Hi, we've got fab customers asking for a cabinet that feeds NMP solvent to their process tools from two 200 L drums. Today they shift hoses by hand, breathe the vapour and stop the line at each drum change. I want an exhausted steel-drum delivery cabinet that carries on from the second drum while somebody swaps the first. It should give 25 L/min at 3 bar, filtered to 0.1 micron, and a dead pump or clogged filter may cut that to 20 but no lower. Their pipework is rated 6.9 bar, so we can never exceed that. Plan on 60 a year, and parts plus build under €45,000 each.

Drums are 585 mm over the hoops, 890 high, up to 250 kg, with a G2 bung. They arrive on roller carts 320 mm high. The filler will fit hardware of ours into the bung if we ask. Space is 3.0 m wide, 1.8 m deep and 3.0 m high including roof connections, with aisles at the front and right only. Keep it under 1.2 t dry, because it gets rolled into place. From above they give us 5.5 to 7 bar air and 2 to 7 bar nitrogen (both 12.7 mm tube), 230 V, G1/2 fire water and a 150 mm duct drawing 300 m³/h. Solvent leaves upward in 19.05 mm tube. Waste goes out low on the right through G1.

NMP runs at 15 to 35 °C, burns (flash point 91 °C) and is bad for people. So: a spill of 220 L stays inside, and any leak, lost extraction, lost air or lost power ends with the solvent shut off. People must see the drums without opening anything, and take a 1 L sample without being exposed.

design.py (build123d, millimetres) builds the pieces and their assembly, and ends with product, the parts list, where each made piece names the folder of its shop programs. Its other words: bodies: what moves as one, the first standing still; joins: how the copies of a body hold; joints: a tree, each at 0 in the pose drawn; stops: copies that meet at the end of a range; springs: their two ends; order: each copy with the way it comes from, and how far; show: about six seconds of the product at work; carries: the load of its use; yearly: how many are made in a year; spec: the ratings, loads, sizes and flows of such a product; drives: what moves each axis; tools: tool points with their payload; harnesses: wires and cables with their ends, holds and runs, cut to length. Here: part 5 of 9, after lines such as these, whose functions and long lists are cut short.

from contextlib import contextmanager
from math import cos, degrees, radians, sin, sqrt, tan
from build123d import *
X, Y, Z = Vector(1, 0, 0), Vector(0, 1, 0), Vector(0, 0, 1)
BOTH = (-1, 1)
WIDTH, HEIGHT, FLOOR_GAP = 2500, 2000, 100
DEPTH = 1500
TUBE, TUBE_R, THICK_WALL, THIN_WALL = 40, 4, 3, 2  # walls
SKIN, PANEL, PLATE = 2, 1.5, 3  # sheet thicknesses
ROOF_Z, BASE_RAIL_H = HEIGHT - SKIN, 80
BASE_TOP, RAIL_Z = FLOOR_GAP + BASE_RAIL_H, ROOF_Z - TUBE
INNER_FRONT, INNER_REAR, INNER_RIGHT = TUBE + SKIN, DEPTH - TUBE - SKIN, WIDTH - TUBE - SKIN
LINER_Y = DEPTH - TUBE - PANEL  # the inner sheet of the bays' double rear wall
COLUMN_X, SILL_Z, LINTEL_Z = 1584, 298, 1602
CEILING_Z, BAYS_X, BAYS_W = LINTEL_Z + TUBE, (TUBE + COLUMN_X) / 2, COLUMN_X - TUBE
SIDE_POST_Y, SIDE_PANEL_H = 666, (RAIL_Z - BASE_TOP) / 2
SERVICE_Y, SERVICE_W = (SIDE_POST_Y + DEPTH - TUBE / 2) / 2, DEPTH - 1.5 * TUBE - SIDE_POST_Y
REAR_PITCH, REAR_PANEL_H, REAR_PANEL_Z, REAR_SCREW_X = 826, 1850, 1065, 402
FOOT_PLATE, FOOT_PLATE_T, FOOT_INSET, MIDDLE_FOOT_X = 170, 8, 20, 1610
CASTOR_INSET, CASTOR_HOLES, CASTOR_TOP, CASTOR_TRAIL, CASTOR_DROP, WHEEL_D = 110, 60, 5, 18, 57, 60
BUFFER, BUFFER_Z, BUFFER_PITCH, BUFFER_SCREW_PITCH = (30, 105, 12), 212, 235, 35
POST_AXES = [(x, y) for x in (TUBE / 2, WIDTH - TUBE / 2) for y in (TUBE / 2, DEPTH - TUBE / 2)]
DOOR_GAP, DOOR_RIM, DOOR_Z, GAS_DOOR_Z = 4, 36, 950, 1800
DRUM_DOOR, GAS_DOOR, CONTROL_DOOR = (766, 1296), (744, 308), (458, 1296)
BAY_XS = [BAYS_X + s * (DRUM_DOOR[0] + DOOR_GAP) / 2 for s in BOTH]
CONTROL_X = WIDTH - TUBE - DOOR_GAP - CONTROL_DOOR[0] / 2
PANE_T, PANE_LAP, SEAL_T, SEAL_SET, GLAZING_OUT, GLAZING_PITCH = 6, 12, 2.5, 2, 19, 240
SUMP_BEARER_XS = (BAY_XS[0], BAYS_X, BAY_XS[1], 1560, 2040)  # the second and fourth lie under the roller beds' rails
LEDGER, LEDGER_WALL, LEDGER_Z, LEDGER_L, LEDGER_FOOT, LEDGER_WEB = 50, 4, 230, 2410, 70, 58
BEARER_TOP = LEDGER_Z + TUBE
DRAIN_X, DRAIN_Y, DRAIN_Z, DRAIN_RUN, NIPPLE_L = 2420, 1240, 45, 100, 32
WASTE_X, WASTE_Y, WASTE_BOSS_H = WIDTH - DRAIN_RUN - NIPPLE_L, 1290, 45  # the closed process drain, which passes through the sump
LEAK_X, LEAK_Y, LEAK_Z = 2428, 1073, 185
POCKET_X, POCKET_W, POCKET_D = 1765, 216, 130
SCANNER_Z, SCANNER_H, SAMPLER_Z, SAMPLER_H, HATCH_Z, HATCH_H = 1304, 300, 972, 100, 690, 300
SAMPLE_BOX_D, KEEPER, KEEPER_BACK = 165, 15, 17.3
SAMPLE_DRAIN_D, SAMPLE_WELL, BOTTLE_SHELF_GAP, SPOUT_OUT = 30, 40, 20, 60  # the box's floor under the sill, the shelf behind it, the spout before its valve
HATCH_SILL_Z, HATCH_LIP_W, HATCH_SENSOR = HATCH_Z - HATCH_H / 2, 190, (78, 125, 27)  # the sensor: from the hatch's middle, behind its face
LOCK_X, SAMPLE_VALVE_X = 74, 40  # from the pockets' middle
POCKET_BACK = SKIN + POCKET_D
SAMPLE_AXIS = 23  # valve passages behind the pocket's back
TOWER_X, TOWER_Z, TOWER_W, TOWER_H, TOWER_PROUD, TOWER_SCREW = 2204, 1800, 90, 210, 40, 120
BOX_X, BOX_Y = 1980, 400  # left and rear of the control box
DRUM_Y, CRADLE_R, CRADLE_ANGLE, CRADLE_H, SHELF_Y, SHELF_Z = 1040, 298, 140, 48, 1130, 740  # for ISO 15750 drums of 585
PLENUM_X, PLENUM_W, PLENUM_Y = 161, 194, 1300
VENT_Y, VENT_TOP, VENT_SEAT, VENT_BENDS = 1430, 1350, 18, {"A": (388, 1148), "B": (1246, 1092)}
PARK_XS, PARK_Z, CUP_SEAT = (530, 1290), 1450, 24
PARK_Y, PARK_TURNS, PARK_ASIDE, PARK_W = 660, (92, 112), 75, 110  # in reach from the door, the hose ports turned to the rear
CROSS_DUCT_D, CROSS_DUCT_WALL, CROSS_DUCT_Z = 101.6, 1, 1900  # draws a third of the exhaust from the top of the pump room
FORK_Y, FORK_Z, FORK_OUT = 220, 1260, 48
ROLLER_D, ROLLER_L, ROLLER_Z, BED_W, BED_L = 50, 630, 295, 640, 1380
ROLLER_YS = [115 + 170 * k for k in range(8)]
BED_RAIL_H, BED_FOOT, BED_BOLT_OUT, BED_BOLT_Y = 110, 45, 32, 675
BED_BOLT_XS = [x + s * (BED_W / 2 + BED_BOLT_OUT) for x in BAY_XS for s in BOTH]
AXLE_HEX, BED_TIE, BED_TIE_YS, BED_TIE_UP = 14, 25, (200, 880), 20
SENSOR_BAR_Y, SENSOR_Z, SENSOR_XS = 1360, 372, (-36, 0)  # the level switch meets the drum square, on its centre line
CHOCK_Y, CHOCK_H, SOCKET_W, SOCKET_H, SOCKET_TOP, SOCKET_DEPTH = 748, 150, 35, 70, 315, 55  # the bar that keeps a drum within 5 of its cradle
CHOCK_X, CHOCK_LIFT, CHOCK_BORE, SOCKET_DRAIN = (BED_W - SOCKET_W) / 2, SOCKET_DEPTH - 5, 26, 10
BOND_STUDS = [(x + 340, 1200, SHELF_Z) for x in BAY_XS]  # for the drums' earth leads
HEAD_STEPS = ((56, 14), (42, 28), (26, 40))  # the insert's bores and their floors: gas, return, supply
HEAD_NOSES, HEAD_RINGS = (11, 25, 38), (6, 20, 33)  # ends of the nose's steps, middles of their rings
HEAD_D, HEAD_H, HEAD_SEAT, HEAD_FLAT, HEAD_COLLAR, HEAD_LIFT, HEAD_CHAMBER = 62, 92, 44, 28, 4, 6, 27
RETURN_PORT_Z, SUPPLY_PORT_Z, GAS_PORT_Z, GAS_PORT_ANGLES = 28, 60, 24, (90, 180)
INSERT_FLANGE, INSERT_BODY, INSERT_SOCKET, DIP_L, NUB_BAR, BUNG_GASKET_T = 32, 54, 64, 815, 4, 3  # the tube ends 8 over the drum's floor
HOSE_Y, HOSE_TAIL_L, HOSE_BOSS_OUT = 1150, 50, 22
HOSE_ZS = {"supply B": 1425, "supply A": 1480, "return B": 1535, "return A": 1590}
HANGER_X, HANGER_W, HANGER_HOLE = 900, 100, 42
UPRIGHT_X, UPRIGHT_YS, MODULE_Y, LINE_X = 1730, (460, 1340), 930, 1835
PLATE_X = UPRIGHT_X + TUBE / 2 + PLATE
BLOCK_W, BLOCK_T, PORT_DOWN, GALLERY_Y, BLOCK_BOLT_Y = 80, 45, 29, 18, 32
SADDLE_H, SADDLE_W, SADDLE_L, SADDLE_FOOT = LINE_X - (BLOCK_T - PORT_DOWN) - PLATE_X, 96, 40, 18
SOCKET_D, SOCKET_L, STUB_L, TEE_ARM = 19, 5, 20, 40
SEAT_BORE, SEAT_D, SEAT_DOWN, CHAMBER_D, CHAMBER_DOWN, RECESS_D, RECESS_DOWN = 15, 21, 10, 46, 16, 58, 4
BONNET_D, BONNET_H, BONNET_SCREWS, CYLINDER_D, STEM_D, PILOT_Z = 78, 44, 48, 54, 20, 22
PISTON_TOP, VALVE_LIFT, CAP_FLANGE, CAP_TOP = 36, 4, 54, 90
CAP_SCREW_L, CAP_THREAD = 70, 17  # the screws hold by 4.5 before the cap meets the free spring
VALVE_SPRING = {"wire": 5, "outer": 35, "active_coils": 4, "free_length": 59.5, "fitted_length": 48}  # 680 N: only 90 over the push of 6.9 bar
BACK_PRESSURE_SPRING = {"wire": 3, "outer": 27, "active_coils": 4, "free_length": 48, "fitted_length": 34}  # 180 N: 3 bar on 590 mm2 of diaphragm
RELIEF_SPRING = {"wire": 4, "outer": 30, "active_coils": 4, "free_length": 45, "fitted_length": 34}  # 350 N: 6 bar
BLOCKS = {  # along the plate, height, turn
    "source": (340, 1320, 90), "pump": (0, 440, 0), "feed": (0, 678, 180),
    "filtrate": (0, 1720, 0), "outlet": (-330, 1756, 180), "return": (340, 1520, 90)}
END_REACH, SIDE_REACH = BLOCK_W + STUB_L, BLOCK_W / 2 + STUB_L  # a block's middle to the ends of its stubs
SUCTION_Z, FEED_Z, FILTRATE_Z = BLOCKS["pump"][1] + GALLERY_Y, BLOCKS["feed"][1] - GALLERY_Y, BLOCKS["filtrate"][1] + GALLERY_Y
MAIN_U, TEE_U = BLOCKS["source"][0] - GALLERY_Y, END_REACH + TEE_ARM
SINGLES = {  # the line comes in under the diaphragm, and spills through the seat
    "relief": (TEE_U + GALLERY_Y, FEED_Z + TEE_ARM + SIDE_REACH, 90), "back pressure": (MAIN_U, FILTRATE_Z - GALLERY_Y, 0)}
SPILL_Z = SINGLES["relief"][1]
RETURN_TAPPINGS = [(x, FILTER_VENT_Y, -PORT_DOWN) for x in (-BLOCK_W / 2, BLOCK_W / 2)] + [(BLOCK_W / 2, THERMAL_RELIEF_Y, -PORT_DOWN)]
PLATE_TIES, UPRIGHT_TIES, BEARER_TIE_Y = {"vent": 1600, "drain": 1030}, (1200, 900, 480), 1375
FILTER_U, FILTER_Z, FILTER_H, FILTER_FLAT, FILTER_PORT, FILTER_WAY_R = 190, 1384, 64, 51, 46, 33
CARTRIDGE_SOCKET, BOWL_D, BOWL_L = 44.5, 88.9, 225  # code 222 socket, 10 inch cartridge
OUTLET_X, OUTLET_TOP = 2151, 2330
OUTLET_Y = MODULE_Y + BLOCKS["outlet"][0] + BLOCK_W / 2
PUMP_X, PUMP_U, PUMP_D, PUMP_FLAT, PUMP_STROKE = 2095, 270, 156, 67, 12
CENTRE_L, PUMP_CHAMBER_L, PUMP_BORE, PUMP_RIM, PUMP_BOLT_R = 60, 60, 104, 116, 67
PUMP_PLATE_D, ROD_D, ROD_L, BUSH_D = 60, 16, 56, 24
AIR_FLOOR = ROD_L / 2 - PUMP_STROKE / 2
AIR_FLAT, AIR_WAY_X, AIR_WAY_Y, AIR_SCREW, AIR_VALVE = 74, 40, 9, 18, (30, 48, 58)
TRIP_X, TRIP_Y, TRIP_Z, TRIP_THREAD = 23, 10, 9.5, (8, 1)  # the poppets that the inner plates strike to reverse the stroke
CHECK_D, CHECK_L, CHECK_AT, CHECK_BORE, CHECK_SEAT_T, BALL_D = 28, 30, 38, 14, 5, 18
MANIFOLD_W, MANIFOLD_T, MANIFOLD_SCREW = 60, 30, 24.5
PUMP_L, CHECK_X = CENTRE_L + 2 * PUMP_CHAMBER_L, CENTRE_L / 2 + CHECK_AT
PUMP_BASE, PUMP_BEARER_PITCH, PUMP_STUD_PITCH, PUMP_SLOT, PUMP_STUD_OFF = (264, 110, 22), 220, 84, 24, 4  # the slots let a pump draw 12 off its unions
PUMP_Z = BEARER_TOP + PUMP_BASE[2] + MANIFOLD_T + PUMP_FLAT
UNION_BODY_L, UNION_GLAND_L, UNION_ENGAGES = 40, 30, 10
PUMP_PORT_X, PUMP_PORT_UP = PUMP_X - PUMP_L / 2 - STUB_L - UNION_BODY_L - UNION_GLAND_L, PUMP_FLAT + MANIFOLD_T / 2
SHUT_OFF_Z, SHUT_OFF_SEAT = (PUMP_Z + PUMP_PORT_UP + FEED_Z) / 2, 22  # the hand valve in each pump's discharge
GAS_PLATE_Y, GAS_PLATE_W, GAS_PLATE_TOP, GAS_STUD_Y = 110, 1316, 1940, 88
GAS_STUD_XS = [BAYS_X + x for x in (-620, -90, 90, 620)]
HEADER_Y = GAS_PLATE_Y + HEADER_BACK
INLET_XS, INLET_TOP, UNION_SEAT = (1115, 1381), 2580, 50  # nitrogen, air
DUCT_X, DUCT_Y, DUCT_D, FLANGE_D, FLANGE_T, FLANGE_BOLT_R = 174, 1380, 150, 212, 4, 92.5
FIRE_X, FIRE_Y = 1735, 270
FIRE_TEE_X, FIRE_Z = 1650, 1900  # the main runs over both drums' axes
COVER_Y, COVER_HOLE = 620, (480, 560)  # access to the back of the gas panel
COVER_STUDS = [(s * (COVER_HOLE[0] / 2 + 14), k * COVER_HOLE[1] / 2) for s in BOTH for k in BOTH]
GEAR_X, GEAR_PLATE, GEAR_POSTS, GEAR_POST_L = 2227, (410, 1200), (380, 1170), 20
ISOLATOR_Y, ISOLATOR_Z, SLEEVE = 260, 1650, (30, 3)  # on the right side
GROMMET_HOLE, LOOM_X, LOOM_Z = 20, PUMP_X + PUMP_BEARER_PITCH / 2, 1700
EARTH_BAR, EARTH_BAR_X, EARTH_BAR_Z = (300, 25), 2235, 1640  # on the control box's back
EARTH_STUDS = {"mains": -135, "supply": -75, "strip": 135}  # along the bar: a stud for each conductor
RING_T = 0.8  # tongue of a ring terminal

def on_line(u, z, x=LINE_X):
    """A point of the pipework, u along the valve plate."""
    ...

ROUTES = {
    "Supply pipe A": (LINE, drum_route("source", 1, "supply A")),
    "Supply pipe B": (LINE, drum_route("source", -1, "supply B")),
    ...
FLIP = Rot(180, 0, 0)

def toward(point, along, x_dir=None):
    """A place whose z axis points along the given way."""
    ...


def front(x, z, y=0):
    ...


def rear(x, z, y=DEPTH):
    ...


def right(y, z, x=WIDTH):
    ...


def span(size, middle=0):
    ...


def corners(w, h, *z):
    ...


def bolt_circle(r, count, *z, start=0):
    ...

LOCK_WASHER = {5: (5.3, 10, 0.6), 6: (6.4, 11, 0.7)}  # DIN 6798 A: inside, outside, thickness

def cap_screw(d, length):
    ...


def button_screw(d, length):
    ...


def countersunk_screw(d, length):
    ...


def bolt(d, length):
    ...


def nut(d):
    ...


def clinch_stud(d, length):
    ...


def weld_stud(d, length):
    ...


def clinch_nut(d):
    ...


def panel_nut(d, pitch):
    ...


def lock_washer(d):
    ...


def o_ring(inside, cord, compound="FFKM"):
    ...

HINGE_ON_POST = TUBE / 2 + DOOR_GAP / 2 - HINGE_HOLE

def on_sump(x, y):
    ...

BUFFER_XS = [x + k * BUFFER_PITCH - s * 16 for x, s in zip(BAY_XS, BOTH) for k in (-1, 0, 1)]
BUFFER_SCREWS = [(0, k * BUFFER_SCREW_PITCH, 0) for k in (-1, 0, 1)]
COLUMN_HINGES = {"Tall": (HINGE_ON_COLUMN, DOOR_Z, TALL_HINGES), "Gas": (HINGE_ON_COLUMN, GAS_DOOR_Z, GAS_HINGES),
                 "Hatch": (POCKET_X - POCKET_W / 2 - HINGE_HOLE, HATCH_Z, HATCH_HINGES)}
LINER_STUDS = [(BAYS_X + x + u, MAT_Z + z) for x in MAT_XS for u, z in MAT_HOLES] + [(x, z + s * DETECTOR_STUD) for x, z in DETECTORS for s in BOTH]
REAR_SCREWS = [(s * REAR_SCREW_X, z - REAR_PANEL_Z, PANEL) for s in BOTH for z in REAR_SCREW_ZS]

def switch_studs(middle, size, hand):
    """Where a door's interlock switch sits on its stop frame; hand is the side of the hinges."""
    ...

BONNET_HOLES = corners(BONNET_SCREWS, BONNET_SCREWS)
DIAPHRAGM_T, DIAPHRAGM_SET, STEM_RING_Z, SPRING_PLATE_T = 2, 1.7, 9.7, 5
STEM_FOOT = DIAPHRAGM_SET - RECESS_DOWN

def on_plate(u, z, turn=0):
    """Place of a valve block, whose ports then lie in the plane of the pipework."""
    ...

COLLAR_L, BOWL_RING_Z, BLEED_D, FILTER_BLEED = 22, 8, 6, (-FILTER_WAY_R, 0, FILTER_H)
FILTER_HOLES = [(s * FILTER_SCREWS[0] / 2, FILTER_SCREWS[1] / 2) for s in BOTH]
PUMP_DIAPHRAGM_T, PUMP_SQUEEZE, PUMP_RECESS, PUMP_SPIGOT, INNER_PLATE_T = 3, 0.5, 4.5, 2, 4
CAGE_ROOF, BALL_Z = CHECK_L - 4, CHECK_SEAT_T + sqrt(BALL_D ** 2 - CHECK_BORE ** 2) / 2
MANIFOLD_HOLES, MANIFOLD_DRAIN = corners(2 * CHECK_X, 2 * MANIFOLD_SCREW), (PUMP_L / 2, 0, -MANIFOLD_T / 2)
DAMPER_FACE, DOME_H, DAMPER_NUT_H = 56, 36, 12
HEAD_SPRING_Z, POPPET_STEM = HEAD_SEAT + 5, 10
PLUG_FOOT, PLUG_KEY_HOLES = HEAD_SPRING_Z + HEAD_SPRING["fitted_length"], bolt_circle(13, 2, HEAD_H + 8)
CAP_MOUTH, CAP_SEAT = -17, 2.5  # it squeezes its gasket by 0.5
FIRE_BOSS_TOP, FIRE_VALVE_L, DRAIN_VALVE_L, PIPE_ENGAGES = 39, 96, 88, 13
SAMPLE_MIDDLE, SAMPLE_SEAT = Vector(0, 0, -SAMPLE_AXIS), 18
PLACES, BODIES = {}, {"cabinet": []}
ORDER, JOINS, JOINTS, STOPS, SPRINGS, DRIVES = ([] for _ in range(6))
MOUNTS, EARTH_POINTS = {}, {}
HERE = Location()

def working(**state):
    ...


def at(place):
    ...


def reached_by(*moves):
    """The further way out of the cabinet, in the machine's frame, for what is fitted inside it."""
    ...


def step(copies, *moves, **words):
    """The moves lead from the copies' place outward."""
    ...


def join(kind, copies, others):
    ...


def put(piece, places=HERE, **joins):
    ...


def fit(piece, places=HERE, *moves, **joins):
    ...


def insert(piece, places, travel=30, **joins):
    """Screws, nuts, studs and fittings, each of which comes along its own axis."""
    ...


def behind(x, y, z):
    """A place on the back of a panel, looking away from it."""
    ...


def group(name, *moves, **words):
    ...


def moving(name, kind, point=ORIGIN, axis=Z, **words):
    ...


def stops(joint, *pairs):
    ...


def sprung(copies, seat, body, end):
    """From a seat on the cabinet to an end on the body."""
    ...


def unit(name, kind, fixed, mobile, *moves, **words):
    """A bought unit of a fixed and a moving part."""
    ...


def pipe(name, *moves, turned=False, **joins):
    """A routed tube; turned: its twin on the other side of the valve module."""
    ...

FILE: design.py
def earth_point(name, d, place):
    """Lock washer and nut on an earth stud, over the ring terminal that lies on the sheet."""
    EARTH_POINTS[name], = insert(lock_washer(d), place * Pos(0, 0, RING_T))
    insert(nut(d), place * Pos(0, 0, RING_T + LOCK_WASHER[d][2]))


def on_earth_bar(x):
    return front(EARTH_BAR_X + x, EARTH_BAR_Z, BOX_Y - PANEL - PLATE)


def copies_of(*pieces):
    return [f"{piece}-{k + 1}" for piece in pieces for k in range(len(PLACES[piece]))]


# ======== The weldment ========
LOWERED, MID_X, MID_Y, HALF = Z * HEIGHT, WIDTH / 2, DEPTH / 2, TUBE / 2
CORNERS = [Pos(x, y, FLOOR_GAP) * Rot(0, 0, 90 * k) for k, (x, y) in enumerate([(0, 0), (WIDTH, 0), (WIDTH, DEPTH), (0, DEPTH)])]
PLENUM_TAPPING = right(DUCT_Y, GAS_DOOR_Z, PLENUM_X + PLENUM_W / 2)
SPRINKLERS, SIDEWALL_SPRINKLER = [behind(x, DRUM_Y, CEILING_Z) for x in BAY_XS], right(DRUM_Y, FIRE_Z, FIRE_TEE_X + TEE_ARM + STUB_L + SKIN)
HEADS = [Pos(x, PARK_Y, PARK_Z) * Rot(0, 0, turn) for x, turn in zip(PARK_XS, PARK_TURNS)]
HATCH_SENSOR_PLACE = front(POCKET_X + HATCH_SENSOR[0], HATCH_Z + HATCH_SENSOR[1], HATCH_SENSOR[2])
FORKS = [Pos(PANEL + FORK_OUT, FORK_Y, FORK_Z), Pos(COLUMN_X - FORK_OUT, FORK_Y, FORK_Z) * Rot(0, 0, 180)]


def weld_foot_plate(piece, place, foot, frame):
    x, y, _ = (place * Pos(*foot)).position
    with group(f"foot plate under {frame[0]}", -Z * 30):
        insert("Foot boss", Pos(x, y, FLOOR_GAP), weld=fit(piece, place, weld=frame))


def weld_base():
    back = fit("Rear base rail", Pos(MID_X, DEPTH - HALF, BASE_TOP - BASE_RAIL_H / 2))
    for side, x, out in (("left", HALF, -X), ("right", WIDTH - HALF, X)):
        post = fit(f"Rear {side} post", Pos(x, DEPTH - HALF), out * 60, weld=back)
        rail = fit("Side base rail", Pos(x, MID_Y, BASE_TOP - BASE_RAIL_H / 2), out * 60, weld=post)
        fit(f"Front {side} post", Pos(x, HALF), out * 60, weld=rail)
    left, right_rail = sides = copies_of("Side base rail")
    rails = fit("Front base rail", Pos(MID_X, TUBE + HALF, FLOOR_GAP + HALF), Z * 100, weld=sides) + back
    fit("Sump bearer", [on_sump(x, MID_Y + HALF) * Pos(0, 0, -HALF) for x in SUMP_BEARER_XS], Z * 100, weld=rails)
    posts = copies_of("Front left post", "Front right post", "Rear right post", "Rear left post")
    for corner, post, rail in zip(CORNERS, posts, (left, right_rail, right_rail, left)):
        weld_foot_plate("Corner foot plate", corner, (FOOT_INSET, FOOT_INSET), [post, rail])
    for y, turn, rail in zip((0, DEPTH), (HERE, FLIP), rails):
        weld_foot_plate("Middle foot plate", Pos(MIDDLE_FOOT_X, y, FLOOR_GAP - FOOT_PLATE_T / 2) * turn, (0, FOOT_INSET), [rail])
    inset = HALF + HINGE_ON_POST
    for kind, place, post in (("Tall", front(inset, DOOR_Z), 0), ("Gas", front(inset, GAS_DOOR_Z), 0),
                              ("Tall", front(WIDTH - inset, DOOR_Z), 1), ("Tall", right(DEPTH - inset, DOOR_Z), 2)):
        fit(f"{kind} hinge bar", place * Pos(0, 0, -THICK_WALL), LOWERED, weld=[posts[post]])
    with group("sump", LOWERED):
        pan = fit("Sump", weld=sides + copies_of("Sump bearer"))
        for y, face, angle, out in ((TUBE, INNER_FRONT, "Ledger", -Y), (INNER_REAR, INNER_REAR, "Rear ledger", Y)):
            wall = fit("Sump wall", front(0, 0, y), out * 30, weld=pan)
            with group(angle.lower(), Z * 160):
                nuts = [behind(x, MID_Y + out.Y * BED_BOLT_Y, LEDGER_Z - LEDGER_WALL) for x in BED_BOLT_XS]
                insert("Weld nut", nuts, 100, weld=fit(angle, Pos(0, face), weld=wall + pan))
        join("weld", wall, back)
        fit("Leak bracket", [Pos(LEAK_X, y, LEAK_Z) for y in (LEAK_Y, DRAIN_Y)], Z * 150, weld=pan)
        with at(on_sump(DRAIN_X, DRAIN_Y)):
            elbow = pipe("Drain elbow", -Z * 20, weld=fit("Drain boss", HERE, -Z * 20, weld=pan))
            insert("Drain nipple", toward(ROUTES["Drain elbow"][1][-1], -Y), weld=elbow)
        waste = insert("Waste boss", on_sump(WASTE_X, WASTE_Y), weld=pan)
    with at(on_sump(WASTE_X, WASTE_Y) * Rot(0, 0, 90)), group("process drain", -Z * 20):
        insert("Drain nipple", toward(ROUTES["Drain elbow"][1][-1], -Y), weld=pipe("Drain elbow", weld=waste))


def stop_frame(piece, studs, **joins):
    sheet = fit(piece, **joins)
    insert(clinch_stud(5, 20), [behind(*p) for p in studs], -30, press=sheet)
    return sheet


def weld_bays():
    pan, (front_wall, rear_wall), posts = copies_of("Sump"), copies_of("Sump wall"), copies_of("Rear left post", "Rear right post")
    with group("service door stop", LOWERED), at(right(0, 0, WIDTH - TUBE)):
        stop_frame("Service door stop", switch_studs(SERVICE_Y, DRUM_DOOR, 1), weld=pan + posts[1:])
    mullions = fit("Rear mullion", [Pos(MID_X + s * REAR_PITCH / 2, DEPTH - HALF) for s in BOTH], Y * 60, weld=copies_of("Rear base rail"))
    top = fit("Rear top rail", Pos(MID_X, DEPTH - HALF, RAIL_Z + HALF), Z * 60, weld=mullions + posts)
    with group("bay liner", LOWERED):
        liner = fit("Bay liner", front(0, 0, LINER_Y), weld=[rear_wall] + mullions + top)
        insert(clinch_stud(5, 12), [front(x, z, DEPTH - TUBE) for x, z in LINER_STUDS], -30, press=liner)
    partition = fit("Partition", right(0, 0, COLUMN_X), LOWERED, weld=liner)
    with group("cradle shelf", -Y * 30, LOWERED):
        shelf = fit("Cradle shelf", Pos(0, 0, SHELF_Z), weld=liner + partition)
        insert(weld_stud(6, 12), [behind(*p) for p in BOND_STUDS], weld=shelf)
        fit("Cradle band", [Pos(x, DRUM_Y, SHELF_Z) * Rot(0, 0, 90 - CRADLE_ANGLE / 2) for x in BAY_XS], -Z * 30, weld=shelf)
    plenum = fit("Exhaust plenum", Pos(PLENUM_X, PLENUM_Y), LOWERED, weld=liner + shelf)
    for bay, (x, z) in VENT_BENDS.items():
        union = insert("Vent union", right(VENT_Y, z, PLENUM_X + PLENUM_W / 2), weld=plenum)
        tube = pipe(f"Vent tube {bay}", X * 20, -Y * DEPTH, crimp=union)
        fit("Vent stay", Pos(x, VENT_Y, VENT_TOP - 40), Z * 60, weld=liner + tube)
    post = copies_of("Front left post")
    with group("drum door stop", LOWERED):
        with at(front(0, 0, TUBE)):
            stop = stop_frame("Drum door stop", [p for x, s in zip(BAY_XS, BOTH) for p in switch_studs(x, DRUM_DOOR, s)], weld=[front_wall] + partition + post)
        stile = fit("Centre stile", Pos(BAYS_X, INNER_FRONT), Y * 30, weld=stop)
    with group("bay ceiling", Z * 600):
        ceiling = fit("Bay ceiling", Pos(0, 0, CEILING_Z), weld=liner + partition + plenum + stile)
        insert(clinch_stud(5, 12), [Pos(x, GAS_STUD_Y, CEILING_Z) for x in GAS_STUD_XS], -30, press=ceiling)
        fit("Hose hanger", Pos(HANGER_X, HOSE_Y, CEILING_Z), -Z * 30, weld=ceiling)
        insert("Hose boss", SPRINKLERS, weld=ceiling)
        for bay, place in zip("AB", HEADS):
            with at(place), group(f"parking place {bay}", -Z * 30):
                fit("Parking cup", HERE, Z * 60, weld=fit("Parking bracket", Pos(0, 0, -CUP_SEAT), weld=ceiling))
    pipe("Draught probe", -X * 20, Z * 300, weld=insert("Tapping boss", PLENUM_TAPPING, weld=plenum))
    fit("Cross duct", right(DUCT_Y, CROSS_DUCT_Z, PLENUM_X + PLENUM_W / 2), Z * 200, weld=plenum + partition)
    upper = fit("Gas door stop", front(0, 0, TUBE), Z * 400, weld=stop + ceiling + partition + post)
    with group("fascia", -Y * 100):
        fascia = fit("Fascia", Pos(BAYS_X, 0), weld=[front_wall, "Front base rail-1"] + post)
        insert("Buffer pad", [front(x, BUFFER_Z, SKIN) for x in BUFFER_XS], -60, weld=fascia)
    rails = [fit("Front rail", Pos(BAYS_X, HALF, z + HALF), -Y * 60, weld=post + sheet)[0] for z, sheet in ((LINTEL_Z, stop), (RAIL_Z, upper))]
    fit("Front mullion", Pos(BAYS_X, HALF), -Y * 60, weld=rails + upper)


def weld_rail(name, *sheets):
    """A rail for ties, with a foot at each end that stands on thin sheet."""
    points = ROUTES[name][1]
    with group(name.lower(), LOWERED):
        rail = pipe(name)
        for sheet, (tip, bend, *_) in zip(sheets, (points, points[::-1])):
            if sheet:
                insert("Rail foot", toward(tip, Vector(bend) - Vector(tip)), -30, weld=rail + [sheet])
    return rail


def pump_studs(xs, sides):
    return [Pos(x + PUMP_STUD_OFF, y, BEARER_TOP) for x in xs for side in sides for y in span(PUMP_STUD_PITCH, MODULE_Y + side * PUMP_U)]


def weld_column():
    ledgers, post, wall = copies_of("Ledger", "Rear ledger"), copies_of("Front right post"), ["Sump wall-1"]
    bearer = fit("Plate bearer", Pos(UPRIGHT_X, MID_Y, LEDGER_Z + HALF), LOWERED, weld=ledgers)
    for x in span(PUMP_BEARER_PITCH, PUMP_X):
        insert(weld_stud(6, 12), pump_studs([x], BOTH), weld=fit("Pump bearer", Pos(x, MID_Y, LEDGER_Z + HALF), LOWERED, weld=ledgers))
    fit("Plate upright", [Pos(UPRIGHT_X, y) for y in UPRIGHT_YS], LOWERED, weld=bearer)
    with group("control box", LOWERED):
        with at(front(0, 0, TUBE)):
            stop = stop_frame("Control box front", switch_studs(CONTROL_X, CONTROL_DOOR, 1), weld=post + wall)
        with group("control box shell", Y * 60):
            box = fit("Control box", weld=stop)
            bar = insert("Earth bar", front(EARTH_BAR_X, EARTH_BAR_Z, BOX_Y - PANEL), weld=box)
            insert(weld_stud(6, 12), [on_earth_bar(x) for x in EARTH_STUDS.values()], weld=bar)
            insert("Spacer post", [front(GEAR_X + x, DOOR_Z + z, BOX_Y - PANEL) for x, z in corners(*GEAR_POSTS)], weld=box)
        box += insert("Control box side", right(0, 0, INNER_RIGHT), weld=box + stop)
        fit("Control box floor", Pos(0, 0, SILL_Z), -Z * 30, weld=box + stop)
    weld_rail("Cable rail", "Partition-1", "Control box-1")
    with group("column front", -Y * 260):
        sheet = fit("Column front", front(0, 0), weld=post + copies_of("Fascia", "Front rail", "Drum door stop", "Gas door stop") + ["Middle foot plate-1"])
        insert(clinch_nut(4), [rear(TOWER_X, TOWER_Z + s * TOWER_SCREW, SKIN) for s in BOTH], press=sheet)
        for kind, (x, z, _) in COLUMN_HINGES.items():
            insert(f"{kind} hinge bar", front(x, z, SKIN), -60, weld=sheet)
        fit("Door jamb", front(0, 0, SKIN), Y * 60, weld=sheet + stop)
        fit("Column sill", Pos(0, 0, SILL_Z), Y * 60, weld=sheet + wall)
        for niche_piece, lid, z, h, depth in (("Scanner pocket", "Pocket lid", SCANNER_Z, SCANNER_H, POCKET_D), ("Sampler pocket", "Pocket lid", SAMPLER_Z, SAMPLER_H, POCKET_D),
                                              ("Sample box", "Sample box lid", HATCH_Z - SAMPLE_WELL / 2, HATCH_H + SAMPLE_WELL, SAMPLE_BOX_D)):
            sides = fit(niche_piece, front(POCKET_X, z, SKIN + depth), Y * 60, weld=sheet)
            fit(lid, [Pos(POCKET_X, SKIN, z + s * (h + PANEL) / 2) for s in BOTH], Y * 220, weld=sheet + sides)
        fit("Bottle shelf", Pos(POCKET_X, 0, HATCH_SILL_Z), Z * 20, -Y * 200, weld=sides)
        fit("Leak bracket", HATCH_SENSOR_PLACE * FLIP, -Z * 20, -Y * 100, weld=sides)
        fit("Hatch keeper", Pos(POCKET_X + (POCKET_W - KEEPER) / 2, KEEPER_BACK - KEEPER / 2, HATCH_Z), -Y * 40, weld=sides)
    stop, posts = copies_of("Service door stop"), copies_of("Rear right post")
    posts += fit("Side post", Pos(WIDTH - HALF, SIDE_POST_Y), X * 60, weld=stop + ["Side base rail-2"])
    fit("Service lintel", Pos(WIDTH - HALF, SERVICE_Y, LINTEL_Z + HALF), X * 60, weld=posts + stop)
    fit("Service sill", Pos(WIDTH, SERVICE_Y), X * 60, weld=posts + ["Side base rail-2", "Sump-1"])
    fit("Side sill", Pos(0, 0, SILL_Z), X * 60, weld=post + ["Side post-1", "Sump-1"])
    fit("Rear sill", Pos(0, 0, SILL_Z), Y * 60, weld=["Sump wall-2", "Rear mullion-2", "Rear right post-1"])

def close_shell():
    back = copies_of("Rear top rail")
    left_posts, right_posts = copies_of("Front left post", "Rear left post"), copies_of("Front right post", "Side post", "Rear right post")
    rail = fit("Top rail", Pos(HALF, MID_Y, RAIL_Z + HALF), Z * 60, weld=left_posts)
    low, high = span(SIDE_PANEL_H, BASE_TOP + SIDE_PANEL_H)
    panel = insert("Left panel", toward((0, MID_Y, low), -X), 60, weld=left_posts + ["Side base rail-1", "Cradle shelf-1", "Sump-1"])
    panel = insert("Left panel", toward((0, MID_Y, high), -X), 60, weld=left_posts + rail + panel + copies_of("Bay ceiling"))
    for fork, wall in zip(FORKS, (panel, copies_of("Partition"))):
        with at(fork):
            fit("Lance fork", HERE, X * 100, weld=wall)
    rail = fit("Top rail", Pos(WIDTH - HALF, MID_Y, RAIL_Z + HALF), Z * 60, weld=right_posts)
    panel = insert("Right panel", right((SIDE_POST_Y + HALF) / 2, low), 60, weld=right_posts[:2] + ["Side base rail-2", "Side sill-1"])
    sleeve = insert("Isolator sleeve", right(ISOLATOR_Y, ISOLATOR_Z, INNER_RIGHT), weld=copies_of("Control box side"))
    insert("Isolator panel", right((SIDE_POST_Y + HALF) / 2, high), 60, weld=right_posts[:2] + rail + panel + sleeve)
    fit("Transom panel", right(SERVICE_Y, (CEILING_Z + RAIL_Z) / 2), X * 60, weld=right_posts[1:] + rail + copies_of("Service lintel"))
    fit("Plate rail", Pos(UPRIGHT_X, DEPTH - TUBE, RAIL_Z + HALF), Z * 60, weld=back + copies_of("Plate upright"))
    join("weld", weld_rail("Loom rail", None, "Control box-1"), ["Pump bearer-2"])
    fit("Roof beam", Pos(BAYS_X, (INNER_FRONT + LINER_Y) / 2, RAIL_Z + HALF), Z * 60, weld=copies_of("Gas door stop", "Bay liner"))
    for (x, y), post in zip(POST_AXES, left_posts + right_posts[::2]):
        insert("Lifting plug", Pos(x, y, ROOF_Z), 60, weld=[post])
    with group("roof", Z * 100):
        under = copies_of("Top rail", "Plate rail", "Roof beam", "Lifting plug", "Partition", "Column front", "Exhaust plenum",
                          "Control box", "Control box front", "Control box side")
        roof = fit("Roof", Pos(0, 0, ROOF_Z), weld=back + ["Front rail-2"] + under)
        insert(clinch_stud(5, 12), [Pos(x + u, COVER_Y + v, ROOF_Z) for x in BAY_XS for u, v in COVER_STUDS], -30, press=roof)
    bulkhead = insert("Outlet bulkhead", Pos(OUTLET_X, OUTLET_Y, HEIGHT), weld=roof + copies_of("Outlet pipe"))
    insert("Outlet riser", Pos(OUTLET_X, OUTLET_Y, HEIGHT + 4 + STUB_L), weld=bulkhead)
    insert("Fire boss", Pos(FIRE_X, FIRE_Y, HEIGHT), weld=roof + copies_of("Fire drop"))
    for x in INLET_XS:
        union = insert("Inlet union", Pos(x, HEADER_Y, HEIGHT), weld=roof)
        insert("Inlet riser", Pos(x, HEADER_Y, HEIGHT + UNION_SEAT), crimp=union)


def fit_feet():
    fit("Levelling foot", [place * Pos(0, 0, -FLOOR_GAP) for place in PLACES["Foot boss"]], -Z * 50)
    for k, corner in enumerate(CORNERS):
        with at(Pos((corner * Pos(CASTOR_INSET, CASTOR_INSET, -FOOT_PLATE_T)).position)):
            castor = put("Castor plate")
            with moving(f"castor swivel {k + 1}", "hinge"):
                castor += put("Castor fork")
                with moving(f"castor {k + 1}", "hinge", (0, CASTOR_TRAIL, -CASTOR_DROP), X):
                    step(castor + put("Castor wheel", toward((0, CASTOR_TRAIL, -CASTOR_DROP), X)), -Z * 30)
            insert(bolt(8, 12), [behind(*p) for p in corners(CASTOR_HOLES, CASTOR_HOLES, -CASTOR_TOP)], 15)
    with at(on_sump(DRAIN_X, DRAIN_Y) * Pos(ROUTES["Drain elbow"][1][-1]) * Pos(0, PIPE_ENGAGES - NIPPLE_L - DRAIN_VALVE_L / 2) * Rot(0, 0, 90)):
        pair = put("Drain valve")
        with moving("drain valve", "hinge", range=[0, 90], holds_by=pair):
            pair += put("Drain lever", Rot(0, 0, 90))
        step(pair, -X * 30)
        insert("Sump outlet", toward((-DRAIN_VALVE_L / 2, 0, 0), -X, -Y))
    for x in BUFFER_XS:
        with at(front(x, BUFFER_Z, -BUFFER[2])):
            insert("Cart buffer", HERE)
            insert(countersunk_screw(6, 20), [Pos(p) for p in BUFFER_SCREWS])


def fit_covers():
    panels = [rear(MID_X + k * REAR_PITCH, REAR_PANEL_Z) for k in (-1, 0, 1)]
    insert("Rear panel", panels[:2])
    with group("pump room panel", Y * 60):
        fit("Drip lip", Pos(0, 0, SILL_Z), -Y * 30, weld=fit("Rear panel", panels[2]))
    insert(button_screw(5, 10), [panel * Pos(p) for panel in panels for p in REAR_SCREWS])
    insert("Roof cover", [Pos(x, COVER_Y, HEIGHT) for x in BAY_XS])
    insert(nut(5), [Pos(x + u, COVER_Y + v, HEIGHT + PANEL) for x in BAY_XS for u, v in COVER_STUDS])


# ======== The liquid circuit ========
BY_REAR, BY_FRONT, BY_RIGHT_DOOR = (X * 150, Y * DEPTH), (-Y * DEPTH,), (-X * 100, -Z * 100, -Y * DEPTH)
STUB, PLUG = "Weld stub", "Blank plug"
BLOCK_FITTINGS = {  # branch ports, then the gallery's ends, each from -x to +x
    "source": (STUB, STUB, STUB, PLUG), "pump": (STUB, STUB, PLUG, STUB), "feed": (STUB, STUB, STUB, STUB), "filtrate": (STUB, STUB, STUB, STUB),
    "outlet": (STUB, "Reducing stub", STUB, "Sensor boss"), "return": (STUB, STUB, PLUG, STUB)}
VALVES = {  # block, side of it
    "supply valve A": ("source", 1), "supply valve B": ("source", -1), "suction valve 1": ("pump", -1), "suction valve 2": ("pump", 1),
    "filter inlet 1": ("feed", 1), "filter inlet 2": ("feed", -1), "filter outlet 1": ("filtrate", -1), "filter outlet 2": ("filtrate", 1),
    "delivery valve": ("outlet", -1), "sample valve": ("outlet", 1), "return valve A": ("return", 1), "return valve B": ("return", -1)}
SINGLE_BLOCKS = {"relief": "Single valve block", "back pressure": "Back pressure block"}
BLOCK_COPY = {**{name: f"Twin valve block-{k + 1}" for k, name in enumerate(BLOCKS)}, **{name: f"{piece}-1" for name, piece in SINGLE_BLOCKS.items()}}
FILTERS = [Pos(on_line(s * FILTER_U, FILTER_Z)) * Rot(0, 0, -90 * s) for s in BOTH]
PUMPS = [right(MODULE_Y + s * PUMP_U, PUMP_Z, PUMP_X) for s in BOTH]
HOSE_BOSSES = {hose: toward((COLUMN_X, HOSE_Y, z), -X) for hose, z in HOSE_ZS.items()}
DAMPER = Pos(on_line(-TEE_U, FEED_Z + TEE_ARM + DAMPER_FACE))
TRANSMITTER = on_plate(*BLOCKS["outlet"]) * toward((END_REACH, GALLERY_Y, -PORT_DOWN), X)


def manifold(pump_side, up):
    return Pos(PUMP_X, MODULE_Y + pump_side * PUMP_U, PUMP_Z + up * PUMP_FLAT) * (FLIP if up > 0 else HERE)


def pump_union(pump_side, up):
    """The seal face between a pump and its pipe."""
    return toward((PUMP_PORT_X + UNION_GLAND_L, MODULE_Y + pump_side * PUMP_U, PUMP_Z + up * PUMP_PORT_UP), -X)


def weld_union_end(kind, place, tube):
    """A gland with its nut, welded to the end of a tube."""
    with at(place), group(f"union on {tube[0]}", -Z * 30):
        fit(f"{kind} union gland", weld=tube)
        fit(f"{kind} union nut", HERE, Z * 50)


def valve_place(name):
    """Every actuator is turned with its pilot port toward the front or the top."""
    block, side = VALVES[name]
    return on_plate(*BLOCKS[block]) * Pos(side * BLOCK_W / 2, 0) * Rot(0, 0, 180 * (BLOCKS[block][2] == 180))


def weld_block(name, piece, fittings, branch_xs, end_xs):
    """A block and what is welded into its ports; gives these back."""
    places = [toward((x, -BLOCK_W / 2, -PORT_DOWN), -Y) for x in branch_xs] + [toward((x, GALLERY_Y, -PORT_DOWN), X * x) for x in end_xs]
    with group(f"{name} block", Z * 100):
        block = fit(piece)
        return [insert(fitting, place, weld=block)[0] for fitting, place in zip(fittings, places)]


def weld_valve_module():
    ports, out = {}, X * 100
    with group("valve module", LOWERED):
        with at(right(MODULE_Y, 0, PLATE_X)):
            plate = fit("Valve plate", weld=copies_of("Plate upright"))
            for name, (u, z, turn) in BLOCKS.items():
                with at(Pos(u, z) * Rot(0, 0, turn)), group(f"{name} saddle", Z * 30):
                    insert("Saddle pad", Pos(0, 0, SADDLE_H - PLATE), -SADDLE_H, weld=fit("Block saddle", weld=plate))
        for name, place in BLOCKS.items():
            with at(on_plate(*place)):
                ports[name] = weld_block(name, "Twin valve block", BLOCK_FITTINGS[name], span(BLOCK_W), span(2 * BLOCK_W))
                insert(cap_screw(6, 55), [Pos(0, s * BLOCK_BOLT_Y) for s in BOTH], 60)
        for name, place in SINGLES.items():
            with at(on_plate(*place)):
                ports[name] = weld_block(name, SINGLE_BLOCKS[name], (STUB, STUB), [0], [-BLOCK_W / 2])
        tee_piece = fit("Line tee", right(MODULE_Y + MAIN_U, SPILL_Z, LINE_X) * Rot(0, 0, 90), out)
        pipe("Source spool", out, weld=[ports["source"][2]] + tee_piece)
        pipe("Spill spool", out, weld=[ports["relief"][0]] + tee_piece)
        pipe("Suction main", out, weld=[ports["pump"][3]] + tee_piece)
        pipe("Delivery spool", out, weld=[ports["filtrate"][2], ports["outlet"][2]])
        pipe("Surplus spool", out, weld=[ports["filtrate"][3], ports["back pressure"][1]])
        pipe("Return spool", out, weld=[ports["back pressure"][0], ports["return"][3]])
        pipe("Outlet pipe", out, weld=[ports["outlet"][0]])
        for k, (side, word) in enumerate(zip(BOTH, ("Front", "Rear"))):
            tee_piece = fit("Line tee", right(MODULE_Y + side * TEE_U, FEED_Z, LINE_X), out, weld=[ports["feed"][3 - k]])
            with group(f"{word.lower()} suction line", out):
                weld_union_end("Pump", pump_union(side, -1), pipe(f"{word} suction pipe", weld=[ports["pump"][k]]))
            with group(f"{word.lower()} discharge line", out):
                with at(right(MODULE_Y + side * PUMP_U, SHUT_OFF_Z, LINE_X) * Rot(0, 0, 90)):
                    valve = unit(f"discharge valve {k + 1}", "hinge", "Discharge valve", "Discharge lever", range=[0, 90])[:1]
                pipe("Discharge elbow", Z * 30, turned=side < 0, weld=tee_piece, crimp=valve)
                with at(Pos(0, side * PUMP_U)):
                    line = pipe("Discharge pipe", -Z * 30, crimp=valve)
                weld_union_end("Pump", pump_union(side, 1), line)
            with at(Pos(on_line(side * FILTER_U, FILTER_Z + FILTER_H)) * Rot(0, 0, 90)):
                fit("Filter bracket", HERE, -Y * 100, weld=plate)
            with group(f"filter head {k + 1}", out), at(FILTERS[k]):
                head = fit("Filter head")
                inlet, outlet = [insert(STUB, place, weld=head) for place in (toward((FILTER_FLAT, 0, FILTER_PORT), X), Pos(0, 0, FILTER_H))]
            insert(cap_screw(6, 12), [FILTERS[k] * Pos(x, -side * y, FILTER_H + PLATE) for x, y in FILTER_HOLES], 20)
            pipe("Feed pipe", out, turned=side < 0, weld=[ports["feed"][1 - k]] + inlet)
            pipe("Filtrate pipe", out, turned=side < 0, weld=[ports["filtrate"][k]] + outlet)
        join("weld", tee_piece, [ports["relief"][1]])
        fit("Damper base", DAMPER * FLIP, out * 2, weld=["Line tee-2"])
    for hose, place in HOSE_BOSSES.items():
        kind, bay = hose.split()
        line = pipe(f"{kind.capitalize()} pipe {bay}", Y * 20, Z * 800, weld=[ports["source" if kind == "supply" else "return"]["BA".index(bay)]])
        with reached_by(*BY_RIGHT_DOOR):
            insert("Hose boss", place, weld=line + copies_of("Partition"))
    fit_sampler(ports["outlet"][1])


def weld_fire_main():
    left_boss, right_boss, *_ = copies_of("Hose boss")
    with group("fire branch", -X * 40, Z * 400):
        branch = pipe("Fire branch", weld=copies_of("Partition"))
        tee_piece = fit("Line tee", toward((BAY_XS[1], DRUM_Y, FIRE_Z), Y), -X * 30, weld=branch)
        pipe("Sprinkler drop", -Z * 30, weld=tee_piece + [right_boss])
        pipe("Sprinkler arm", -X * 30, weld=tee_piece + [left_boss])
    with group("fire drop", Z * 600):
        tee_piece = fit("Line tee", behind(FIRE_TEE_X, DRUM_Y, FIRE_Z), weld=branch)
        pipe("Fire drop", -Y * 30, weld=tee_piece)
        insert("Hose boss", SIDEWALL_SPRINKLER, weld=tee_piece)


def fit_sampler(stub):
    with at(front(POCKET_X, SAMPLER_Z, POCKET_BACK)):
        with group("sample valves", -Z * 40, Y * 1100):
            link = fit("Sample link", toward(SAMPLE_MIDDLE, X))
            with at(Pos(-SAMPLE_VALVE_X, 0)):
                cock = unit("sample cock", "hinge", "Sample cock", "Cock stem", -X * 30, range=[0, 90])
            with at(Pos(SAMPLE_VALVE_X, 0)):
                needle = unit("metering valve", "hinge", "Metering valve", "Metering stem", X * 30)
            join("crimp", link, [cock[0], needle[0]])
        insert(panel_nut(16, 1), [Pos(s * SAMPLE_VALVE_X, 0) for s in BOTH])
        fit("Sample spout", Pos(SAMPLE_VALVE_X, -SAMPLE_SEAT, -SAMPLE_AXIS), -Y * 130, Z * 200, crimp=needle[:1])
    pipe("Sample line", Y * 12, Z * 1100, weld=[stub], crimp=cock[:1])


def fit_actuator(name, block, spring_piece, spring_data, cap_piece, **words):
    """Diaphragm, piston and spring of one valve, on its block."""
    with group(name, Z * 30):
        bonnet = fit("Valve bonnet")
        with moving(name, "slide", range=[0, VALVE_LIFT], **words) as joint, group(f"{name} piston", Z * 60):
            piston = fit("Valve piston")
            fit(o_ring(16, 2.5, "EPDM"), Pos(0, 0, STEM_RING_Z), -Z * 30)
            if cap_piece == "Valve cap":
                fit(o_ring(50, 2.5, "EPDM"), Pos(0, 0, PISTON_TOP - 5), Z * 30)
        diaphragm = fit("Valve diaphragm", Pos(0, 0, -RECESS_DOWN), -Z * 30)
        with working(body=name):
            poppet = fit("Valve poppet", HERE, -Z * 30)
    spring = fit(spring_piece, Pos(0, 0, PISTON_TOP), Z * 30)
    top = PISTON_TOP + spring_data["fitted_length"]
    if cap_piece == "Setting cap":
        insert("Spring plate", Pos(0, 0, top))
    cap = insert(cap_piece, HERE, 60)
    insert(cap_screw(5, CAP_SCREW_L), [Pos(x, y, CAP_FLANGE) for x, y in BONNET_HOLES], CAP_SCREW_L + 2)
    stops(joint, poppet + [BLOCK_COPY[block]], piston + cap)
    sprung(spring, Z * top, name, Z * PISTON_TOP)
    sprung(diaphragm, (RECESS_D / 2 - 2, 0, -RECESS_DOWN), name, (STEM_D / 2 - 2, 0, STEM_FOOT))
    return bonnet + piston


def fit_valves():
    for name, (block, _) in VALVES.items():
        with at(valve_place(name)), reached_by(X * 150, Z * (DOOR_Z - BLOCKS[block][1]), Y * DEPTH):
            cylinder = fit_actuator(name, block, "Valve spring", VALVE_SPRING, "Valve cap")
            insert("Pilot elbow", toward((0, BONNET_D / 2, PILOT_Z), Y, Z), 10)
        DRIVES.append({"joint": name, "by": cylinder, "rated": 1080, "peak": 1380, "speed": 20, "brake": False})  # 5.5 and 7 bar on 1976 mm2
    for name, spring_piece, spring_data in (("relief", "Relief spring", RELIEF_SPRING), ("back pressure", "Back pressure spring", BACK_PRESSURE_SPRING)):
        with at(on_plate(*SINGLES[name])):
            fit_actuator(f"{name} valve", name, spring_piece, spring_data, "Setting cap", holds_by="load")
            with group(f"{name} setting screw", Z * 30):
                fit(bolt(10, 30), Pos(0, 0, PISTON_TOP + spring_data["fitted_length"] + SPRING_PLATE_T + 30))
                fit(nut(10), Pos(0, 0, CAP_TOP), -Z * 30)


def fit_filters():
    # The upper bleed valves stand a quarter turn open, so that gas and the swell of a shut-in filter pass to the return line; the lower ones drain the bowls.
    insert("Pressure transmitter", TRANSMITTER, 15)
    for piece, point in zip(("Ferrule connector", "Ferrule connector", "Thermal relief"), RETURN_TAPPINGS):
        insert(piece, on_plate(*SINGLES["back pressure"]) * toward(point, X * point[0]), 50)
    for name, z in PLATE_TIES.items():
        MOUNTS[name] = insert("Tie mount", right(MODULE_Y, z, PLATE_X), glue=copies_of("Valve plate"))
    MOUNTS["upright"] = insert("Tie mount", [rear(UPRIGHT_X, z, UPRIGHT_YS[1] + HALF) for z in UPRIGHT_TIES], 45, glue=["Plate upright-2"])
    MOUNTS["bearers"] = [insert("Tie mount", Pos(x, BEARER_TIE_Y, BEARER_TOP), 100, glue=[f"Pump bearer-{k + 1}"])[0] for k, x in enumerate(span(PUMP_BEARER_PITCH, PUMP_X))]
    with reached_by(Z * 200, X * 400):
        MOUNTS["pumps"] = insert("Tie mount", right(MODULE_Y, BEARER_TOP - HALF, LOOM_X + HALF), glue=["Pump bearer-2"])
    for k, place in enumerate(FILTERS):
        to_plate = Rot(0, 0, 90 * BOTH[k])
        with at(place):
            fit("Filter cartridge", HERE, -Z * 45, press=[f"Filter head-{k + 1}"])  # held by its two rings and pulled out by hand
            with group(f"filter bowl {k + 1}", -Z * 265):
                tube = fit("Bowl tube", Pos(0, 0, -COLLAR_L))
                fit("Bowl collar", HERE, Z * 30, weld=tube)
                fit("Bowl end", Pos(0, 0, -COLLAR_L - BOWL_L), -Z * 30, weld=tube)
                insert("Bowl drain valve", to_plate * behind(0, 0, -2 * COLLAR_L - BOWL_L))
                insert(o_ring(87, 3), Pos(0, 0, BOWL_RING_Z))
            insert("Bowl nut", FLIP, 330)
            insert("Bleed valve", Pos(FILTER_BLEED) * to_plate, 15)


def fit_pump(k):
    """A pump is built and tested on the bench with its manifolds and base, set on its studs and pushed up to its two unions."""
    name, side = f"pump {k + 1}", BOTH[k]
    y = MODULE_Y + side * PUMP_U
    with group(name, X * (UNION_ENGAGES + 2), Z * 20, X * 40, Z * 560, -X * 100, Y * DEPTH):
        with at(PUMPS[k]):
            fit_pump_body(name)
        for up in BOTH:
            with at(manifold(side, up)), group(f"{name} {'discharge' if up > 0 else 'suction'} manifold", -Z * 30):
                stub = insert(STUB, toward((-PUMP_L / 2, 0, -MANIFOLD_T / 2), -X), weld=fit("Pump manifold"))
                insert("Pump union", toward((-PUMP_L / 2 - STUB_L, 0, -MANIFOLD_T / 2), -X), weld=stub)
                insert("Bleed valve", toward(MANIFOLD_DRAIN, X, Y * up))
                insert(o_ring(32, 2.5), [Pos(s * CHECK_X, 0, -1) for s in BOTH], 10)
        fit("Pump base", Pos(PUMP_X, y, BEARER_TOP), -Z * 30)
        for up, length, under in ((1, 40, 0), (-1, 45, PLATE)):
            insert(cap_screw(6, length), [manifold(side, up) * behind(u, v, -MANIFOLD_T - under) for u, v in MANIFOLD_HOLES], 50)
    with reached_by(X * 4, Z * 400):
        insert(nut(6), [stud * Pos(0, 0, PLATE) for stud in pump_studs(span(PUMP_BEARER_PITCH, PUMP_X), [side])])


def fit_pump_body(name):
    ends, hub = (HERE, Rot(0, 180, 0)), ROD_L / 2 + INNER_PLATE_T
    centre = fit("Pump centre block")
    fit("Rod bush", HERE, Z * 60, press=centre)
    insert("Trip poppet", [toward((TRIP_X, -s * TRIP_Y, s * AIR_FLOOR), Z * s) for s in BOTH])
    with moving(name, "slide", range=list(span(PUMP_STROKE))) as joint:
        with group(f"{name} rod", Z * 70):
            rod = fit("Pump rod")
            insert(o_ring(12, 2.5, "EPDM"), HERE, 40)
        inner = insert("Inner plate", [end * Pos(0, 0, ROD_L / 2) for end in ends])
    for end, word in zip(ends, ("right", "left")):
        with at(end):
            diaphragm = insert("Pump diaphragm", Pos(0, 0, hub - PUMP_SQUEEZE))
            sprung(diaphragm, (PUMP_RIM / 2 - 2, 0, hub), name, (PUMP_PLATE_D / 2 - 2, 0, hub))
            with working(body=name):
                insert("Outer plate", Pos(0, 0, hub + PUMP_DIAPHRAGM_T - PUMP_SQUEEZE))
            with group(f"{name} {word} chamber", Z * 30):
                fit("Pump chamber", Pos(0, 0, CENTRE_L / 2))
                fit_checks(f"{name} {word}")
            insert(cap_screw(6, 70), [Pos(p) for p in bolt_circle(PUMP_BOLT_R, 6, PUMP_L / 2)], 80)
    fit("Air valve gasket", Pos(AIR_FLAT + (SEAL_SET - SEAL_T) / 2, 0), X * 30)
    fit("Pump air valve", Pos(AIR_FLAT + SEAL_SET, 0), X * 30)
    insert(cap_screw(5, 45), [toward((AIR_FLAT + SEAL_SET + AIR_VALVE[0], s * AIR_SCREW, s * AIR_SCREW), X) for s in BOTH], 50)
    stops(joint, inner[:1] + centre, inner[1:] + centre)
    DRIVES.append({"joint": name, "by": centre + rod, "rated": 2900, "peak": 3700, "speed": 95, "brake": False})  # 5.5 and 7 bar on 5280 mm2


def fit_checks(name):
    """Suction and discharge ball valves; the liquid passes both upward."""
    chamber = copies_of("Pump chamber")[-1:]
    for word, y, up in (("suction", -PUMP_FLAT, -1), ("discharge", PUMP_FLAT - CHECK_L, 1)):
        with at(toward((0, y, CHECK_X), Y)):
            seat, cage = put("Check seat", press=chamber), put("Ball cage", press=chamber)
            with moving(f"{name} {word} ball", "slide", Z * BALL_Z, range=[0, round(CAGE_ROOF - BALL_Z - BALL_D / 2, 2)], holds_by="load") as joint:
                ball = put("Check ball", Pos(0, 0, BALL_Z))
            stops(joint, ball + seat, ball + cage)
            for copy in (seat, ball, cage)[::up]:
                step(copy, Z * up * 40)


def fit_damper():
    with at(DAMPER):
        with group("damper diaphragm", Z * 30):
            fit("Pump diaphragm", behind(0, 0, PUMP_DIAPHRAGM_T - PUMP_RECESS))
            insert("Outer plate", behind(0, 0, -PUMP_RECESS))
            insert("Inner plate", Pos(0, 0, -PUMP_SPIGOT))
            insert("High nut", Pos(0, 0, INNER_PLATE_T - PUMP_SPIGOT))
        insert("Damper dome", HERE)
        insert(cap_screw(6, 25), [Pos(p) for p in bolt_circle(PUMP_BOLT_R, 6, 12)], 55)
        insert("Charging valve", Pos(0, 0, DOME_H))


def fit_head(k):
    # The filler screws a lance into each drum, which comes and goes capped; the forks hold two clean, dry spares.
    name = f"head {'AB'[k]}"
    with at(HEADS[k]), reached_by(-Z * 200, *BY_FRONT), group(name, Z * 62, -X * 160):
        head = fit("Dispense head")
        for (d, _), z in zip(HEAD_STEPS, HEAD_RINGS):
            fit(o_ring(d - 3, 2), Pos(0, 0, -z), -Z * 50)
        insert("Head nut", HERE, 120)
        with moving(f"{name} poppet", "slide", range=[0, HEAD_LIFT]) as joint, group(f"{name} poppet", Z * 160):
            poppet = fit("Head poppet")
            fit("Poppet rod", Pos(0, 0, HEAD_SEAT), -Z * 20)
        spring = insert("Head spring", Pos(0, 0, HEAD_SPRING_Z), 60)
        with group(f"{name} plug", Z * 30):
            plug = fit("Head plug")
            fit(o_ring(HEAD_CHAMBER - 3, 2), Pos(0, 0, PLUG_FOOT + 3.5), -Z * 20)
        for piece, z in (("Return check valve", RETURN_PORT_Z), ("Hose tail", SUPPLY_PORT_Z)):
            insert(piece, toward((HEAD_FLAT, 0, z), X))
        insert("Large gas connector", [Rot(0, 0, angle) * toward((HEAD_D / 2, 0, GAS_PORT_Z), X) for angle in GAS_PORT_ANGLES])
        stops(joint, poppet + head, poppet + plug)
        sprung(spring, Z * PLUG_FOOT, joint["name"], Z * HEAD_SPRING_Z)
    with at(FORKS[k] * Pos(0, 0, INSERT_FLANGE + BUNG_GASKET_T)), group(f"lance {'AB'[k]}", Z * 50, X * 150):
        body = fit("Drum insert")
        with group(f"dip tube {'AB'[k]}", -Z * 60):
            fit("Insert nub", Rot(90, 0, 0), Z * 30, weld=fit("Dip tube", Pos(0, 0, -INSERT_SOCKET), weld=body))
        fit("Bung gasket", Pos(0, 0, -INSERT_FLANGE), -Z * 900, press=body, rests=[f"Lance fork-{k + 1}"])
        with group(f"shipping cap {'AB'[k]}", Z * 30):
            fit("Bung gasket", Pos(0, 0, (CAP_SEAT + BUNG_GASKET_T) / 2), -Z * 30, press=fit("Shipping cap"))


def weld_bed_rail(piece, side):
    rail = fit(piece, Pos(side * BED_W / 2, 0))
    return rail, fit("Chock socket", Pos(side * CHOCK_X, CHOCK_Y - MID_Y, SOCKET_TOP - LEDGER_Z), Z * 100, weld=rail)


def fit_roller_bed(bay, x):
    with at(Pos(x, MID_Y, LEDGER_Z)):
        with group(f"roller bed {bay}", Z * 85, -Y * DEPTH):
            left, _ = weld_bed_rail("Left bed rail", -1)
            bar = fit("Sensor bar", Pos(0, SENSOR_BAR_Y - MID_Y, SENSOR_Z - LEDGER_Z), X * 30, weld=left)
            bar += fit("Bed tie", [Pos(0, y - MID_Y, BED_TIE_UP) for y in BED_TIE_YS], X * 30, weld=left)
            for k, y in enumerate(ROLLER_YS):
                with at(toward((0, y - MID_Y, ROLLER_Z - LEDGER_Z), X)):
                    axle = put("Roller axle")
                    with moving(f"roller {bay}{k + 1}", "hinge"):
                        step(axle + put("Roller"), Z * 30)
            with group(f"right rail of bed {bay}", X * 30):
                rail, socket = weld_bed_rail("Right bed rail", 1)
            join("weld", rail, bar)
            for piece, u in zip(("Drum sensor", "Level sensor"), SENSOR_XS):
                with at(front(u, SENSOR_Z - LEDGER_Z, SENSOR_BAR_Y - MID_Y)):
                    insert(piece, HERE, 50)
                    insert(panel_nut(18, 1), behind(0, 0, -PLATE), 50)
        with reached_by(Z * 300):
            insert(cap_screw(6, 12), [Pos(p) for p in corners(BED_W + 2 * BED_BOLT_OUT, 2 * BED_BOLT_Y, PLATE)])
    with at(Pos(x, CHOCK_Y, SOCKET_TOP - SOCKET_DEPTH)), moving(f"drum chock {bay}", "slide", range=[0, CHOCK_LIFT], comes_out=True) as joint:
        stops(joint, pipe("Drum chock", Z * CHOCK_H, *BY_FRONT) + socket)
    fit("Tread plate", Pos(x, 0, LEDGER_Z + BED_RAIL_H), Z * 80, *BY_FRONT, rests=left + rail)
